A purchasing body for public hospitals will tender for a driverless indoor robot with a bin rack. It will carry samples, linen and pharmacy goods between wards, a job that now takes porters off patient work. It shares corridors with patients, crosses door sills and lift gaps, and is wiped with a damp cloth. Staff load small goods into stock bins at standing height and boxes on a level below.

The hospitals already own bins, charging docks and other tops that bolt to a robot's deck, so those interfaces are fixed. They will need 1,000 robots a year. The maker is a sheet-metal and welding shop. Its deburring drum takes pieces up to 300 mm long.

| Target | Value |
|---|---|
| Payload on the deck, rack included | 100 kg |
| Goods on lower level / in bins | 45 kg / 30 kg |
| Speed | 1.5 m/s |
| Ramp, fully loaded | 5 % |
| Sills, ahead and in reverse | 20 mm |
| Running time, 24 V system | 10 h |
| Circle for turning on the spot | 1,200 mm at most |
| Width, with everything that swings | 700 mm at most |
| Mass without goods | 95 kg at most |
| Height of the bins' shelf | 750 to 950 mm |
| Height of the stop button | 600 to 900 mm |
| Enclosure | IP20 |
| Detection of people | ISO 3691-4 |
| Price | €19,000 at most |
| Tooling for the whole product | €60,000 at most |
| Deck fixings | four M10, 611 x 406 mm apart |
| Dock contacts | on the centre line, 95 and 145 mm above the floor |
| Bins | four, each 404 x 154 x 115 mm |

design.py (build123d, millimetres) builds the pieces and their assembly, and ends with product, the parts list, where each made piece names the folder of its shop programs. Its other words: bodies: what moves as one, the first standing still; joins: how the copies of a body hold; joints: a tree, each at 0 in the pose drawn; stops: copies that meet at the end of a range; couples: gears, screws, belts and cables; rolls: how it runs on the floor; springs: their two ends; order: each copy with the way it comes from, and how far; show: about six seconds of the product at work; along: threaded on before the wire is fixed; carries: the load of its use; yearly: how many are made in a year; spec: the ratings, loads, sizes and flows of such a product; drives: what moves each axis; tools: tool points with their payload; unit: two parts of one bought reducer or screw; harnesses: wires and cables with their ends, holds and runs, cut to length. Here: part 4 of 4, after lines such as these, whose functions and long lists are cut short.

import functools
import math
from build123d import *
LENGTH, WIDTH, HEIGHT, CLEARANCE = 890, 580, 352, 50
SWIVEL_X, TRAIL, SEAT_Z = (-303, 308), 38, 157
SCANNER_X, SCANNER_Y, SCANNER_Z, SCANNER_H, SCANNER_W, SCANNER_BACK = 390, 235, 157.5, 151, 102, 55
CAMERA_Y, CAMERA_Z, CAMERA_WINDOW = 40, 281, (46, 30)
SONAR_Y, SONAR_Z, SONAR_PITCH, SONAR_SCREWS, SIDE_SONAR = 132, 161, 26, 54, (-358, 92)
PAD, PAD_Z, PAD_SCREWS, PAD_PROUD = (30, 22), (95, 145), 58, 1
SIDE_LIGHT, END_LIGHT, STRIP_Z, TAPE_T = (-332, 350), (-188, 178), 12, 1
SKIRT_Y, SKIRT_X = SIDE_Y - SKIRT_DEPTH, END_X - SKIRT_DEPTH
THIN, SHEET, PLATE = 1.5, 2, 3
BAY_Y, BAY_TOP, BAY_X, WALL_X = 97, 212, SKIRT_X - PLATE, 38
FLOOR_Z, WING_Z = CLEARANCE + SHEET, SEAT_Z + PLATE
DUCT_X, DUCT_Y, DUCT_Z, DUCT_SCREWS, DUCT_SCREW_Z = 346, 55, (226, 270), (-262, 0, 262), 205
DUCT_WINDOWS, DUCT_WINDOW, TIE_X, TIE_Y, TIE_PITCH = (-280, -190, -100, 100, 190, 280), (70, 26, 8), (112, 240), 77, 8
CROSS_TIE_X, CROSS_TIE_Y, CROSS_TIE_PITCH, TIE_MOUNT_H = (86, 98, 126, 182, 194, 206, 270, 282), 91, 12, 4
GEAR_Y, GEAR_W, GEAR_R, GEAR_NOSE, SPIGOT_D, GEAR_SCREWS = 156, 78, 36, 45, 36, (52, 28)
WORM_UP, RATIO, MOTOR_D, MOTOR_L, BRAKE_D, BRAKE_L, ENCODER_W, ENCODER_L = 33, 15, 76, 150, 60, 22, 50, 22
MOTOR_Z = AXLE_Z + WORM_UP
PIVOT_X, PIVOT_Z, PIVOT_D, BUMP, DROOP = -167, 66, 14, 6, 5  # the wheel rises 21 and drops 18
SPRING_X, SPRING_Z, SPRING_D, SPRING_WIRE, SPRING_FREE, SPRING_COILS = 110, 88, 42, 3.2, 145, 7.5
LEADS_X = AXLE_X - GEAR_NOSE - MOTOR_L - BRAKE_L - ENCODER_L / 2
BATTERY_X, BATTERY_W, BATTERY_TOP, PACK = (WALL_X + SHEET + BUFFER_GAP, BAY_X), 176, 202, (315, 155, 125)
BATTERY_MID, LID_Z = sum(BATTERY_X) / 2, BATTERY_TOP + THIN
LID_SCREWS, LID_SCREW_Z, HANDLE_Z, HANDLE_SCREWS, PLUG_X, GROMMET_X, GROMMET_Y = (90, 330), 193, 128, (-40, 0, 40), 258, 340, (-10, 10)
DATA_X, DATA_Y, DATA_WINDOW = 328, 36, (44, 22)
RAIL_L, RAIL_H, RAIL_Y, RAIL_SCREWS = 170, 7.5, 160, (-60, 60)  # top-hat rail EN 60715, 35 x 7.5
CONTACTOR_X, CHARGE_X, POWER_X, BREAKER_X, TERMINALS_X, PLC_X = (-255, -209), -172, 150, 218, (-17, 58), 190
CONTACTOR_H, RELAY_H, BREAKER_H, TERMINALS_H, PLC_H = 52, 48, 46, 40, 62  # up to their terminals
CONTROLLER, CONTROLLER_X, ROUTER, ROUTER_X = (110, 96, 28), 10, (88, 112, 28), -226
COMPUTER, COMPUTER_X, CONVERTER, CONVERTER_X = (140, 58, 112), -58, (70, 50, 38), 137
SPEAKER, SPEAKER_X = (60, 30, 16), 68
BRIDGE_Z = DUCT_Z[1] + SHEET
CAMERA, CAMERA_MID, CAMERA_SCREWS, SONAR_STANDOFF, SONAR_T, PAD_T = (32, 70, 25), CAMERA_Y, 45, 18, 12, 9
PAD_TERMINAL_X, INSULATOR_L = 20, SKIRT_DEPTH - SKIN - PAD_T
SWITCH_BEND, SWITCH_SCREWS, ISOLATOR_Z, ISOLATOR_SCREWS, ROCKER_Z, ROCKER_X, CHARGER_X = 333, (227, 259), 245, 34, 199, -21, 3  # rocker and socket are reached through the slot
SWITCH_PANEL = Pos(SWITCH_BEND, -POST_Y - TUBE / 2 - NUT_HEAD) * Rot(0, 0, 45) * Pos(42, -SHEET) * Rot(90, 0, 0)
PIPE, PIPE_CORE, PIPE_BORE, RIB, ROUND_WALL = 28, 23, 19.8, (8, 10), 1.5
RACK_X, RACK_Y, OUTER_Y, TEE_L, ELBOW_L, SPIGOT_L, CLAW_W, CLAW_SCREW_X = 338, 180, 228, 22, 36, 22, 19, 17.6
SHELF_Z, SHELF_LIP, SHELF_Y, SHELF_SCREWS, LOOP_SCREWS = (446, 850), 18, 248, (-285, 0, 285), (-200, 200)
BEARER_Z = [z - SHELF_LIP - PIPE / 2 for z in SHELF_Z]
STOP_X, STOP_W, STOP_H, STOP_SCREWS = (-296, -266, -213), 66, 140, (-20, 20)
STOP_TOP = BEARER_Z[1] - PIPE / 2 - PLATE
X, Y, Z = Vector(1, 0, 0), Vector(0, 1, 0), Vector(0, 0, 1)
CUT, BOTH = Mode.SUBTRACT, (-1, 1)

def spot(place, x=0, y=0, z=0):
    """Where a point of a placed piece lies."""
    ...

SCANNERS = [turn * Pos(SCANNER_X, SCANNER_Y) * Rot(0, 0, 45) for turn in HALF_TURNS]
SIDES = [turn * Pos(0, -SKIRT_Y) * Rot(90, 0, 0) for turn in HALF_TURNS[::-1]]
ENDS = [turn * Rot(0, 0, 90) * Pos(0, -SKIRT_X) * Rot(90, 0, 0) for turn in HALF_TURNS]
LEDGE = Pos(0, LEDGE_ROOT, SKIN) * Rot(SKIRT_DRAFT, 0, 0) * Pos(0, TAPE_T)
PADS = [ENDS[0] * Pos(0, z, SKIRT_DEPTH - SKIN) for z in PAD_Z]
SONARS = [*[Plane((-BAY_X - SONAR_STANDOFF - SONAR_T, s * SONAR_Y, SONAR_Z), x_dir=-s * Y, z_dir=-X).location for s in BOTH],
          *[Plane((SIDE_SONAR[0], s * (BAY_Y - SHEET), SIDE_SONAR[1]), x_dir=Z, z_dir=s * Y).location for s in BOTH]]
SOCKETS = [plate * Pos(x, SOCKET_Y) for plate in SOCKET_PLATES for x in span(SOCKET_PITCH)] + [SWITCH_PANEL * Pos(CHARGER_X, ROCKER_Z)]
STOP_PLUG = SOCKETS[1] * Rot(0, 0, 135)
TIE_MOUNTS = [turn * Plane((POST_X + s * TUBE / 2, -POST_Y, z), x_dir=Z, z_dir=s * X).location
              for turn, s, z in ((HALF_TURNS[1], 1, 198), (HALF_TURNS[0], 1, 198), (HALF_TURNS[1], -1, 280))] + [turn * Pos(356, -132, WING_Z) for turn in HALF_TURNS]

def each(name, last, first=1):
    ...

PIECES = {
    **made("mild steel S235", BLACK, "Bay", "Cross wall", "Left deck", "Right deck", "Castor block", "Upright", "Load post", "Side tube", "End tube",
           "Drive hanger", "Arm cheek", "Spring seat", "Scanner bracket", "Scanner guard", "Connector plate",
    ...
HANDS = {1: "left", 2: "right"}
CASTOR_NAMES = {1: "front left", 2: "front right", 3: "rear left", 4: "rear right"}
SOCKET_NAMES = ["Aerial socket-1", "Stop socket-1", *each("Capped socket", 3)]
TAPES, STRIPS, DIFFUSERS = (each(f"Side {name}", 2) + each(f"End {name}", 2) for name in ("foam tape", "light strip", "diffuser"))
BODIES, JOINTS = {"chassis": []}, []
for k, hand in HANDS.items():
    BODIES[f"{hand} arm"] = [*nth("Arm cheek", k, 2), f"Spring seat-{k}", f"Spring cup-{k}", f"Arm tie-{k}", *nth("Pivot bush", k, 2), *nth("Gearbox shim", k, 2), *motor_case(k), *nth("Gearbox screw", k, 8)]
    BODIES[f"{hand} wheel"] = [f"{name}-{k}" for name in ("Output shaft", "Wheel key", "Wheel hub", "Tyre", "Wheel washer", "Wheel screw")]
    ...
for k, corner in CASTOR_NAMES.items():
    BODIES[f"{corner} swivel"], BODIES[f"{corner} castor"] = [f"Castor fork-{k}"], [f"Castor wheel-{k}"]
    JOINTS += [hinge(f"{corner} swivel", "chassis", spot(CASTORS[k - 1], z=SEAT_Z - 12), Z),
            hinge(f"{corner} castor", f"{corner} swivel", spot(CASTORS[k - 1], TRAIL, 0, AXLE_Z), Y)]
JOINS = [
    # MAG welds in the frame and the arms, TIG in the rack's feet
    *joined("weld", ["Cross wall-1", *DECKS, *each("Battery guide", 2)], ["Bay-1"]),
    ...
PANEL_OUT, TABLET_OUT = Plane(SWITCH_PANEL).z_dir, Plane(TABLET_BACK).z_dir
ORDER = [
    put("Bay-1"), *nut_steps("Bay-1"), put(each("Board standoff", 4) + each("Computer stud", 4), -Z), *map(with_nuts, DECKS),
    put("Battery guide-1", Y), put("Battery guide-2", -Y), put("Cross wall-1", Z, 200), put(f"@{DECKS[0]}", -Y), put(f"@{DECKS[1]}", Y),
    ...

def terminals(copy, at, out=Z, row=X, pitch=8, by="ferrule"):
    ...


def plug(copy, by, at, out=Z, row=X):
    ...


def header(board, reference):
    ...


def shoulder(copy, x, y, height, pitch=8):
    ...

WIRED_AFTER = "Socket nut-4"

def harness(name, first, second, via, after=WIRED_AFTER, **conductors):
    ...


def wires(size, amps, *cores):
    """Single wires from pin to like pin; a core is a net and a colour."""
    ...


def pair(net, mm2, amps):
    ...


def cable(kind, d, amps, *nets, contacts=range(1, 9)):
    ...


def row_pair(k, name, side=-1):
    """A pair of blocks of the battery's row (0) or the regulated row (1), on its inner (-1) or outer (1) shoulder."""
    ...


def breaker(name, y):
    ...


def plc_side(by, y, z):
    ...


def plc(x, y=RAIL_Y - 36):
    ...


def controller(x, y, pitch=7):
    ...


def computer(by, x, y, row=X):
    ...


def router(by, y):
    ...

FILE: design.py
def socket_back(k, by):
    frame = Plane(SOCKETS[k])
    return {**plug(SOCKET_NAMES[k], by, spot(SOCKETS[k], z=-14), -frame.z_dir, frame.x_dir), **({"pitch": 5} if by == "lead" else {})}


def behind_panel(copy, x, z, depth, row, pitch, by="ferrule"):
    return terminals(copy, spot(SWITCH_PANEL, x, z, -depth), -PANEL_OUT, row, pitch, by)


def pad_terminal(k):
    return terminals(f"Pad terminal screw-{k}", spot(PADS[k - 1], PAD_TERMINAL_X, z=-PAD_T), -Y, X, by="ring M4")


def from_pad(k, dx):
    """Through the bulkhead, and up the bay to the left duct's first window."""
    return [(-398, -54, PAD_Z[k - 1]), (-365, -50, PAD_Z[k - 1] + 8), (-315 + dx, -20, 205), (-290 + 2 * dx, -56, 243)]


def motor_plug(k, by, dz):
    side = BOTH[k - 1]
    return plug(f"Motor encoder-{k}", by, (LEADS_X, side * (GEAR_Y - ENCODER_W / 2), MOTOR_Z + dz), -side * Y)


def duct_tie(station, side, lane, high=False, way=X, d=6):
    """A tie along a duct's floor or roof, at one of four stations from front (-2) to rear (2), in the inner (-1), middle or outer (1) lane."""
    z = DUCT_Z[1] - SHEET - d / 2 if high else DUCT_Z[0] + SHEET + d / 2 + 1
    return {"tie": f"Cable duct-{BOTH.index(side) + 1}", "at": (math.copysign(TIE_X[abs(station) - 1], station), side * (TIE_Y + lane * TIE_PITCH), z), "along": way}


def cross_tie(station, side, way, d=9, below=False):
    """A tie on a run that crosses a duct's roof; the stations count from the middle, and negative to the front."""
    z = DUCT_Z[1] - SHEET - d / 2 if below else DUCT_Z[1] + d / 2
    return {"tie": f"Cable duct-{BOTH.index(side) + 1}", "at": (math.copysign(CROSS_TIE_X[abs(station) - 1], station), side * CROSS_TIE_Y, z), "along": way}


def from_motor(k, dz):
    """Through the grommet, with a loop in the bay for the arm's travel, and up through a window to a tie in the duct."""
    x, side = LEADS_X, BOTH[k - 1]
    return [(x, side * BAY_Y, MOTOR_Z + dz / 2), (x, side * 48, 112 + dz), (x + dz, side * 18, 170), (x + dz, side * 24, 222), (x + dz + 14, side * DUCT_Y, 248 - dz / 2),
            duct_tie(-1, side, 0, dz < 0)]


def mount_tie(k, way, d):
    return {"tie": f"Tie mount-{k}", "at": spot(TIE_MOUNTS[k - 1], z=TIE_MOUNT_H + d / 2), "along": way}


def from_side_strip(turn, mount):
    """Round the end of the skirt's upstand to a tie on the upright; turn is 1 at the rear and -1 at the front."""
    return [(turn * 362, turn * -238, 186), (turn * 350, turn * -228, 186), (turn * 331, turn * -222, 190), mount_tie(mount, turn * Y, 3),
            (turn * 326, turn * -140, 208), (turn * 305, turn * -95, 236)]


def from_end_strip(turn, mount):
    """Round the edge of the end plate to a tie on the deck."""
    return [(turn * 394, turn * -199, 186), (turn * 386, turn * -184, 187), (turn * 372, turn * -170, 184), mount_tie(mount, turn * Y, 3),
            (turn * 345, turn * -110, 205), (turn * 320, turn * -90, 238)]


def strip_lead(k):
    ledge, end = [*SIDES, *ENDS][k] * LEDGE, SIDE_LIGHT[1] if k < 2 else END_LIGHT[0]
    return plug(STRIPS[k], "JST GH 3", spot(ledge, end, 2.2, STRIP_Z), Plane(ledge).x_dir * math.copysign(1, end), Plane(ledge).z_dir)


FREE_LENGTHS = {
    "Pack plus": [105], "Pack minus": [110], "Battery to isolator": [160, 150], "Isolator to breaker": [110, 170], "Breaker to power relay": [95],
    "Power relay to terminals": [140, 200, 140], "Terminals to contactor": [105, 225, 105], "Contactor to contactor": [85], "Contactor to controller": [115, 155],
    "Left motor": [305, 125], "Right motor": [305, 435], "Left encoder and brake": [345, 465], "Right encoder and brake": [345, 295], "Encoder link": [280, 135],
    "Pad plus": [280, 110], "Charging socket": [175], "Converter in": [160, 125],
    "Converter out": [120, 185], "Board supply": [335, 235, 155], "Computer supply": [280], "Access point supply": [255], "Safety controller supply": [110],
    "Deck supply": [110, 305], "Front scanner": [120, 295, 380], "Rear scanner": [185], "Front scanner data": [115, 280], "Rear scanner data": [115, 415],
    "Contactor 1 coil": [495, 220], "Contactor 2 coil": [505, 170], "Stop loop": [140, 240, 235, 145], "Stop box cable": [485, 340], "Stop link": [245, 295, 245],
    "Power relay coil": [225, 135, 235, 145], "Charge relay coil": [345], "Rocker switch": [525, 135, 160], "Board data": [325], "Light link": [220, 290],
    "Light supply": [190], "Controller logic supply": [385], "Sonar 1": [175], "Sonar 2": [175], "Sonar 3": [140], "Sonar 4": [140],
    "Light strip 1": [75, 200, 110, 240], "Light strip 2": [75, 200, 135, 245], "Light strip 3": [100, 190, 135, 230], "Light strip 4": [100, 190, 125, 210],
    "Loudspeaker": [42], "Left camera": [220, 185], "Right camera": [220, 185], "Controller data": [240], "Computer network": [245], "Safety network": [310],
    "Deck network": [115, 195, 190], "Aerial": [270, 210], "Battery data": [385]}
INNER, OUTER, PANEL_ROW = 30 - RAIL_Y, -30 - RAIL_Y, Plane(SWITCH_PANEL).x_dir
PACK_TOP, CONVERTER_TOP = FLOOR_Z + THIN + PACK[2], BRIDGE_Z + CONVERTER[2]
SCANNER_CORES = ("+24V_REG", "GND", "OSSD1", "OSSD2", "FIELD_A", "FIELD_B")
STOP_CORES = ("STOP1", "STOP1_BACK", "STOP2", "STOP2_BACK", "RESET", "RESET_BACK")
HARNESSES = [
    *[harness(f"Pack {pole}", terminals("Battery pack-1", (GROMMET_X, y, PACK_TOP), by="lead"),
            terminals("Battery socket-1", (PLUG_X + 24, y, LID_Z + 8), X, Y, by="solder"),
              [(GROMMET_X, y, LID_Z + 4), (GROMMET_X - 16, y, LID_Z + 22)], "Battery socket screw-2", **wires("6 mm2", 25, core))
      for pole, y, core in zip(("plus", "minus"), GROMMET_Y, ("+BAT red", "GND black"))],
    harness("Battery to isolator", plug("Battery socket-1", "SB50", (PLUG_X - 24, 0, LID_Z + 8), -X, Y),
            behind_panel("Isolator-1", 0, ISOLATOR_Z - 10, 30, PANEL_ROW, 10),
            [(178, -10, 222), (175, -42, 246), (200, -70, 252), duct_tie(2, -1, 0, True, d=9), (295, -112, 246)], **pair("+BAT", 6, 25)),
    harness("Isolator to breaker", behind_panel("Isolator-1", 0, ISOLATOR_Z + 10, 30, PANEL_ROW, 10), breaker("main", OUTER),
            [(312, -150, 264), (286, -172, 278), mount_tie(3, -Y, 10), (245, -228, 280), (192, -194, 258)],
            **pair("+BAT", 6, 25)),
    harness("Breaker to power relay", breaker("main", INNER), shoulder("Power relay-1", POWER_X, INNER, RELAY_H), [(166, INNER, 256)], **pair("+BAT", 6, 25)),
    harness("Power relay to terminals", shoulder("Power relay-1", POWER_X, OUTER, RELAY_H), row_pair(0, "feed"),
            [(148, -182, 254), (130, -140, 264), cross_tie(3, -1, Y, below=True), (120, -56, 252), (106, 56, 254), cross_tie(2, 1, Y, below=True), (56, 122, 264),
             (20, 128, 246)], **pair("+24V", 6, 25)),
    harness("Terminals to contactor", row_pair(0, "contactors"), shoulder("Contactor-1", CONTACTOR_X[0], INNER, CONTACTOR_H),
            [(-70, 128, 255), cross_tie(-2, 1, -Y), (-150, 0, 276), cross_tie(-6, -1, -Y), (-240, -124, 266)], **pair("+24V", 6, 17)),
    harness("Contactor to contactor", *[shoulder(f"Contactor-{k}", x, OUTER, CONTACTOR_H) for k, x in enumerate(CONTACTOR_X, 1)],
            [(sum(CONTACTOR_X) / 2, OUTER, 254)], **pair("+24V_K1", 6, 17)),
    harness("Contactor to controller", shoulder("Contactor-2", CONTACTOR_X[1], INNER, CONTACTOR_H), controller(-38, -150),
            [(-190, -118, 262), {"tie": "Cable duct-1", "at": (-CROSS_TIE_X[2] - CROSS_TIE_PITCH / 2, -BAY_Y - 4.5, DUCT_Z[1] - 4), "along": X}, (-70, -130, 246),
             (-44, -148, 226)], **pair("+24V_DRIVE", 6, 17)),
    harness("Left motor", motor_plug(1, "XT60", 8), controller(-38, -124), [*from_motor(1, 8), (-70, -96, 238), (-42, -120, 222)],
            **wires("2.5 mm2", 9, "M1+ red", "M1- black")),
    harness("Right motor", motor_plug(2, "XT60", 8), controller(58, -124), [*from_motor(2, 8), (50, 68, 235), (84, 52, 242), (86, -56, 242), (66, -112, 234)],
            **wires("2.5 mm2", 9, "M2+ red", "M2- black")),
    *[harness(f"{HANDS[k].title()} encoder and brake", motor_plug(k, "Micro-Fit 2x4", -8), plc_side("Micro-Fit 2x4", y, 248), [*from_motor(k, -8), *via],
              **cable("8x0.14 screened cable", 5, 0.25, "+5V", "GND", f"A{k}", f"/A{k}", f"B{k}", f"/B{k}", f"BRAKE{k}", f"BRAKE{k}_BACK"))
      for k, y, via in ((1, 144, [(40, -74, 258), (92, -50, 254), (90, 56, 244), (76, 110, 246), (92, 140, 248)]),
                        (2, 168, [(-10, 84, 258), (30, 150, 262), (80, 168, 250)]))],
    harness("Encoder link", plc_side("Micro-Fit 2x3", 144, 234), controller(58, -160, 3.5),
            [(96, 126, 236), (122, 56, 242), (104, -56, 244), cross_tie(2, -1, -Y, 6, True), (90, -135, 250), (62, -158, 226)],
            **cable("5x0.14 screened cable", 4.5, 0.02, "GND", "A1", "B1", "A2", "B2")),
    harness("Pad plus", pad_terminal(2), shoulder("Charge relay-1", CHARGE_X, INNER, RELAY_H),
            [*from_pad(2, -4), duct_tie(-2, -1, 1), (-196, -100, 240), (-182, -118, 246)], **wires("6 mm2", 25, "+DOCK red")),
    {"name": "Charge relay to terminals", "after": WIRED_AFTER,
     "ends": {"a": shoulder("Charge relay-1", CHARGE_X, OUTER, RELAY_H), "b": row_pair(0, "dock"), "pad": pad_terminal(1)},
     "holds": {"front tie": duct_tie(-2, -1, 0), "left tie": cross_tie(-1, -1, Y), "right tie": cross_tie(-1, 1, Y)},
     "runs": [{"via": ["a", 180, (-160, -182, 262), (-105, -135, 280), "left tie", 190, "right tie", 115, (-52, 122, 264), "b"]},
              {"via": ["pad", 310, *from_pad(1, 4), "front tie", 210, (-188, -92, 240), (-140, -128, 254), (-102, -126, 272), "left tie"]}],
     "wires": [["+24V", "a.1", "b.1", "6 mm2 red", 25], ["GND", "pad.1", "b.2", "6 mm2 black", 25]]},
    harness("Charging socket", socket_back(4, "lead"), breaker("charger", INNER), [(335, -157, 202), (300, -132, 226), (268, -128, 254)], **pair("+BAT", 4, 15)),
    harness("Converter in", row_pair(0, "converter"), terminals("Converter-1", (CONVERTER_X - 12, 27, CONVERTER_TOP)),
            [(10, 130, 268), (60, 118, 280), cross_tie(1, 1, -Y, 6), (104, 62, 310), (120, 42, 334)], **pair("+24V", 1.5, 5)),
    harness("Converter out", terminals("Converter-1", (CONVERTER_X + 12, 27, CONVERTER_TOP)), row_pair(1, "converter", 1),
            [(146, 44, 334), (132, 66, 300), cross_tie(3, 1, Y, 6), (90, 160, 284), (62, 190, 252)], **pair("+24V_REG", 1.5, 4.2)),
    harness("Board supply", header("Interface", "J1"), breaker("standby", INNER),
            [(-238, 36, 150), (-222, 0, 225), (-206, -56, 240), duct_tie(-1, -1, 1), duct_tie(1, -1, 1), (190, -90, 238), (216, -116, 244)], **pair("+BAT", 0.75, 1)),
    harness("Computer supply", computer("pluggable 3.81 2", -30, 8), row_pair(1, "computing"), [(-45, 14, 212), (-72, 48, 240), (-50, 90, 238), (30, 110, 238)],
            **pair("+24V_REG", 0.75, 1.3)),
    harness("Access point supply", router("pluggable 3.81 2", 203), row_pair(1, "computing", 1), [(-130, 208, 175), (-50, 210, 185), (20, 202, 232)],
            **pair("+24V_REG", 0.75, 0.2)),
    harness("Safety controller supply", plc(146, RAIL_Y + 36), row_pair(1, "control", 1), [(125, 198, 256), (90, 192, 242)], **pair("+24V_REG", 0.75, 1.7)),
    harness("Deck supply", socket_back(3, "XT30"), row_pair(0, "deck"), [(-116, -150, 300), cross_tie(-2, -1, Y, 5), (-96, -30, 286), (-62, 80, 284), (-22, 126, 255)],
            **pair("+24V", 1, 3)),
    *[harness(f"{end} scanner", terminals(f"Scanner system plug-{k}", spot(SCANNERS[k - 1], -SCANNER_BACK - 14, -20, 292), -Plane(SCANNERS[k - 1]).x_dir, Z, 1,
            "lead"), plc(x), via,
              **cable("6x0.14 screened cable", 5, 0.25, *SCANNER_CORES))
      for k, end, x, via in ((1, "Front", 146, [(-310, -128, 286), cross_tie(-8, -1, Y, 6), (-262, -10, 268), (-205, 56, 254), duct_tie(-1, 1, -1, True), (60, 70, 246),
                                                (120, 96, 250), (140, 116, 268)]),
                             (2, "Rear", 236, [(315, 135, 295), (262, 120, 290)]))],
    # Each scanner's measurements reach the computer over RS-422, by a lead whose USB plug holds the adapter
    *[harness(f"{end} scanner data", plug(f"Scanner system plug-{k}", "M8 4", spot(SCANNERS[k - 1], -SCANNER_BACK, 0, 292), -Plane(SCANNERS[k - 1]).x_dir, Z),
              computer("USB-A", x, -12), via, **cable("USB cable", 4, 0.1))
      for k, end, x, via in ((1, "Front", -100, [(-292, -136, 288), cross_tie(-7, -1, Y, 5), (-235, -30, 280), (-130, -14, 262)]),
                             (2, "Rear", -30, [(292, 136, 288), cross_tie(7, 1, -Y, 5), (235, 20, 270), (150, -8, 264), (10, -12, 256)]))],
    *[harness(f"Contactor {k} coil", plc(170 + 13 * k), shoulder(f"Contactor-{k}", x, -RAIL_Y, CONTACTOR_H + 30, 5),
              [(170 + 13 * k, 104, 254), (170 + 13 * k, 56, 255), (165 + 8 * k, -50, 256), (140, -60 - 6 * k, 246), duct_tie(-1, -1, BOTH[k - 1], True, -X),
               (x + 10, -110, 266), (x, -146, 276)],
              **wires("0.5 mm2", 0.15, f"K{k} orange", "GND black", f"EDM{k} white", "+24V_REG red")) for k, x in enumerate(CONTACTOR_X, 1)],
    harness("Stop loop", socket_back(1, "Micro-Fit 2x3"), plc(218),
            [(-258, -150, 296), cross_tie(-5, -1, Y, 6), (-200, -10, 266), (-185, 50, 254), duct_tie(-1, 1, 1, True), duct_tie(1, 1, 1), (190, 98, 256), (212, 116, 272)],
            **cable("6x0.25 cable", 5, 0.05, *STOP_CORES)),
    harness("Stop box cable", {"on": "Stop socket-1", "drawn": "Stop plug-1", "by": "M12 8", "at": spot(STOP_PLUG, 26, 0, 26), "out": Plane(STOP_PLUG).x_dir},
            terminals("Stop box-1", (STOP_X[2] - 25, STOP_W / 2 + 18, STOP_TOP + 25 - STOP_H), Y, X, 1, "lead"),
            [(-235, -90, 370), (-255, 10, 364), (-290, 105, 380), (-338, 143, 396), (-367, 163, 425), {"tie": "Rack post-2", "at": (-RACK_X - PIPE / 2 - 3, RACK_Y, 514), "along": Z},
                    (-345, 160, 630), (-290, 140, 705)],
            "Deck bolt-4", **cable("6x0.25 cable", 5, 0.05, *STOP_CORES)),
    # The rear station's stop contacts lie in series with the front one's, and its reset contact in parallel
    harness("Stop link", terminals("Stop box-1", (STOP_X[2] - 25, -STOP_W / 2 - 18, STOP_TOP + 25 - STOP_H), -Y, X, 1, "lead"),
            terminals("Stop box-2", (25 - STOP_X[2], -STOP_W / 2 - 18, STOP_TOP + 25 - STOP_H), -Y, X, 1, "lead"),
            [(-237, -92, 700), (-222, -130, 745), (-190, -152, 795),
             *[{"tie": "Shelf bearer-3", "at": (x, PIPE / 2 + 3 - RACK_Y, BEARER_Z[1] + 4), "along": X} for x in (-140, 140)],
             (190, -152, 795), (222, -130, 745), (237, -92, 700)],
            "Deck bolt-4", **cable("6x0.25 cable", 5, 0.05, "STOP1_LINK", "STOP1_BACK", "STOP2_LINK", "STOP2_BACK", "RESET", "RESET_BACK")),
    harness("Power relay coil", header("Interface", "J6"), shoulder("Power relay-1", POWER_X, -RAIL_Y, RELAY_H + 24, 5),
            [(-280, -42, 200), (-272, -54, 241), duct_tie(-2, -1, -1), duct_tie(-1, -1, -1), duct_tie(1, -1, -1), (146, -105, 256), (148, -146, 272)],
            **wires("AWG22", 0.1, "+24V red", "POWER_COIL white")),
    harness("Charge relay coil", header("Interface", "J7"), shoulder("Charge relay-1", CHARGE_X, -RAIL_Y, RELAY_H + 24, 5),
            [(-260, -42, 200), (-256, -56, 246), (-215, -92, 250), (-178, -142, 268)], **wires("AWG22", 0.1, "+24V red", "CHARGE_COIL white", "DOCK yellow")),

    harness("Rocker switch", header("Interface", "J8"), behind_panel("Rocker switch-1", ROCKER_X, ROCKER_Z, 12, Z, 7, "spade 4.8"),
            [(-225, -42, 200), (-214, -56, 242), (-185, -72, 240), duct_tie(1, -1, 0), duct_tie(2, -1, 1), (295, -125, 228), (312, -162, 204)],
            **wires("AWG22", 0.01, "SWITCH brown", "GND black")),
    harness("Board data", header("Interface", "J9"), computer("USB-A", -100, 12), [(-224, -6, 190), (-190, 0, 252), (-125, 6, 256)], **cable("USB cable", 4, 0.1)),
    harness("Light link", header("Interface", "J10"), header("Light", "J1"),
            [(-274, 42, 200), (-272, 54, 241), duct_tie(-2, 1, -1), (-130, 63, 250), (-90, 44, 256), (-55, 58, 292), (-20, 58, 300)],
            **wires("AWG24", 0.01, "LIGHT green", "GND black")),
    harness("Light supply", row_pair(1, "converter"), header("Light", "J7"), [(50, 130, 266), (20, 100, 284), (-2, 62, 300)], **pair("+24V_REG", 0.75, 0.7)),
    harness("Controller logic supply", row_pair(1, "control"), controller(40, -186),
            [(74, 112, 244), (76, 56, 248), (76, -56, 248), (52, -140, 240), (41, -178, 220)], **pair("+24V_REG", 0.75, 0.2)),
    *[harness(f"Sonar {k}", header("Interface", f"J{k + 1}"), plug(f"Ultrasonic unit-{k}", "JST PH 4", spot(place, SONAR_SCREWS / 2 + 5, 0, -SONAR_T / 2),
            Plane(place).x_dir, Plane(place).y_dir),
              [(x, BOTH[(k - 1) % 2] * y, z) for x, y, z in ([(-345, 35, 130), (-380, 55, 160), (-400, 74, 161)] if k < 3 else [(-315, 52, 125), (-345, 80, 148)])],
              **wires("AWG24", 0.02, "+5V red", "TRIG yellow", f"ECHO{k} white", "GND black")) for k, place in enumerate(SONARS, 1)],
    *[harness(f"Light strip {k}", strip_lead(k - 1), header("Light", f"J{k + 1}"), via, "Skirt screw-10",
            **wires("AWG26", 0.2, "+24V red", f"DATA{k} green", "GND black"))
      for k, via in enumerate((
          [*from_side_strip(1, 1), duct_tie(2, -1, 0, way=-X), (208, -100, 238), (196, -118, 262), cross_tie(5, -1, Y, 4), (150, -68, 280), (70, -70, 288), (10, -58, 300)],
          [*from_side_strip(-1, 2), duct_tie(-2, 1, 1), duct_tie(-1, 1, 1), (-20, 92, 244), (20, 106, 270), (27, 62, 300)],
          [*from_end_strip(-1, 4), duct_tie(-2, 1, 0), duct_tie(-1, 1, -1), (-40, 84, 244), (2, 106, 270), (11, 62, 300)],
          [*from_end_strip(1, 5), duct_tie(2, -1, -1, way=-X), (198, -98, 238), (184, -118, 262), cross_tie(4, -1, Y, 4), (150, -60, 282), (80, -64, 290),
           (30, -56, 302)]), 1)],
    harness("Loudspeaker", header("Light", "J6"), terminals("Loudspeaker-1", (SPEAKER_X - 8, -22, BRIDGE_Z + SPEAKER[2]), pitch=2, by="lead"), [(50, -17, 304)],
            **wires("AWG24", 0.3, "SPEAKER red", "GND black")),
    *[harness(f"{hand.title()} camera", plug(f"Depth camera-{k}", "USB-C", (-SKIRT_X - CAMERA[0] / 2, s * (CAMERA_MID + CAMERA[1] / 2), CAMERA_Z), s * Y),
            computer("USB-A", -118, s * 12),
              [(-376, s * 134, 276), (-345, s * 112, 262), (-305, s * 76, 258), duct_tie(-2, s, -1, True), (-190, s * 52, 254), (-135, s * 18, 238)],
              **cable("USB cable", 4, 0.5))
      for (k, hand), s in zip(HANDS.items(), BOTH)],
    harness("Controller data", computer("USB-A", -55, -10), plug("Motor controller-1", "USB-C", (-20, -160, WING_Z + CONTROLLER[2])),
            [(-64, -20, 228), (-76, -56, 254), (-55, -105, 258), (-26, -148, 244)], **cable("USB cable", 4, 0.1)),
    harness("Computer network", computer("RJ45", -80, 8), router("RJ45", 124), [(-88, 18, 226), (-112, 56, 244), (-112, 102, 238), (-122, 122, 195)],
            **cable("Cat6 cable", 4, 0.1)),
    harness("Safety network", plc_side("RJ45", RAIL_Y, 270), router("RJ45", 146),
            [(20, 158, 250), (-80, 150, 228), (-125, 146, 184)], **cable("Cat6 cable", 4, 0.1)),
    harness("Deck network", socket_back(2, "JST GH 8"), router("RJ45", 166),
            [(-146, -150, 300), cross_tie(-3, -1, Y, 5), (-126, 20, 286), cross_tie(-3, 1, Y, 5), (-100, 150, 240), (-122, 166, 184)], **cable("Cat6 cable", 4, 0.1)),
    harness("Aerial", socket_back(0, "SMA"), router("SMA", 185), [(-260, -118, 298), (-225, -20, 290), cross_tie(-4, 1, Y, 4), (-125, 172, 236), (-135, 185, 184)],
            **cable("coax", 2.8, 0.1)),
    harness("Battery data", plug("Battery pack-1", "D-sub 9", (DATA_X, DATA_Y, PACK_TOP)), computer("D-sub 9", -2, 0, Y),
            [(303, DATA_Y, 246), (150, 28, 224), (30, 6, 232)], **cable("3x0.14 screened cable", 4, 0.02, "CAN_H", "CAN_L", "CAN_GND", contacts=(7, 2, 3))),  # CiA 303-1
]

SWIVELS = [f"{corner} swivel" for corner in CASTOR_NAMES.values()]
product = {
    "name": "Autonomous mobile robot with bin rack",
    "yearly": 1000,
    "pieces": PIECES,
    "bodies": BODIES,
    "joins": JOINS,
    "joints": JOINTS,
    "stops": [stop for k, hand in HANDS.items() for stop in (
        {"joint": f"{hand} arm", "at": BUMP, "between": [f"Spring cup-{k}", f"Bump stop-{k}"]},
        {"joint": f"{hand} arm", "at": -DROOP, "between": [f"Spring seat-{k}", f"Droop washer-{k}"]})],
    "springs": [{"copy": f"Drive spring-{k}", "from": [f"{hand} arm", [SPRING_X, BOTH[k - 1] * GEAR_Y, SPRING_Z]],
            "to": ["chassis", [SPRING_X, BOTH[k - 1] * GEAR_Y, SEAT_Z]]}
                for k, hand in HANDS.items()],
    "couples": [{"follows": f"{hand} rotor", "drive": f"{hand} wheel", "ratio": RATIO, "between": [f"Motor rotor-{k}", f"Output shaft-{k}"], "unit": True} for k,
            hand in HANDS.items()],
    # 200 W at 3450 rpm is 0.55 N m at 9 A; through 15:1 at 75% that is 6 N m at 230 rpm, or 1.5 m/s, and 26 A give 18 N m.
    # Each spring presses 185 N, which with the arm's weight is 295 N on the wheel; braking or reversing takes 66 / 205 of its force off that.
    # Without current each brake holds 0.4 x 15 = 6 N m at the wheel; that slope needs 2.6.
    "drives": [{"joint": f"{hand} wheel", "by": [f"Motor stator-{k}", f"Motor rotor-{k}"], "rated": 6, "peak": 18, "speed": 1380, "brake": True}
               for k, hand in HANDS.items()],
    "rolls": {"along": [1, 0, 0], "wheels": [[f"{hand} wheel", f"Tyre-{k}"] for k, hand in HANDS.items()] + [[f"{corner} castor", f"Castor wheel-{k}"] for k,
            corner in CASTOR_NAMES.items()]},
    "tools": [{"on": "Shelf-1", "at": [0, 0, SHELF_Z[0]], "payload_kg": 100}],  # the whole rated load amid the lower shelf, over the four load posts
    "carries": [{"on": ["Shelf-1"], "newtons": 500}, {"on": ["Shelf-2"], "newtons": 340}],  # with the rack's own 15 kg, the rated 100 kg
    "harnesses": HARNESSES,
    "order": ORDER,
    "show": [{"light": True, "seconds": 0.3},
             {"move": {"roll": 250}, "seconds": 1.2},
             {"move": dict(zip(SWIVELS, (180, -180, 180, -180))), "seconds": 1},
             {"move": {"roll": -600}, "seconds": 2},
             {"move": {"left arm": BUMP, "right arm": BUMP}, "seconds": 0.4},
             {"move": {"left arm": 0, "right arm": 0}, "seconds": 0.4},
             {"move": dict.fromkeys(SWIVELS, 0), "seconds": 0.7},
             {"move": {"roll": 0}, "seconds": 2}],
    "spec": {"size": [LENGTH, WIDTH, None], "grams": 84000, "volts": 24, "watts": 96, "ip": 20, "run_hours": 10,  # mean draw; 69 kg of robot and an estimated 15 kg of rack
             "mates": [[post, "M10"] for post in each("Load post", 4)]},
}
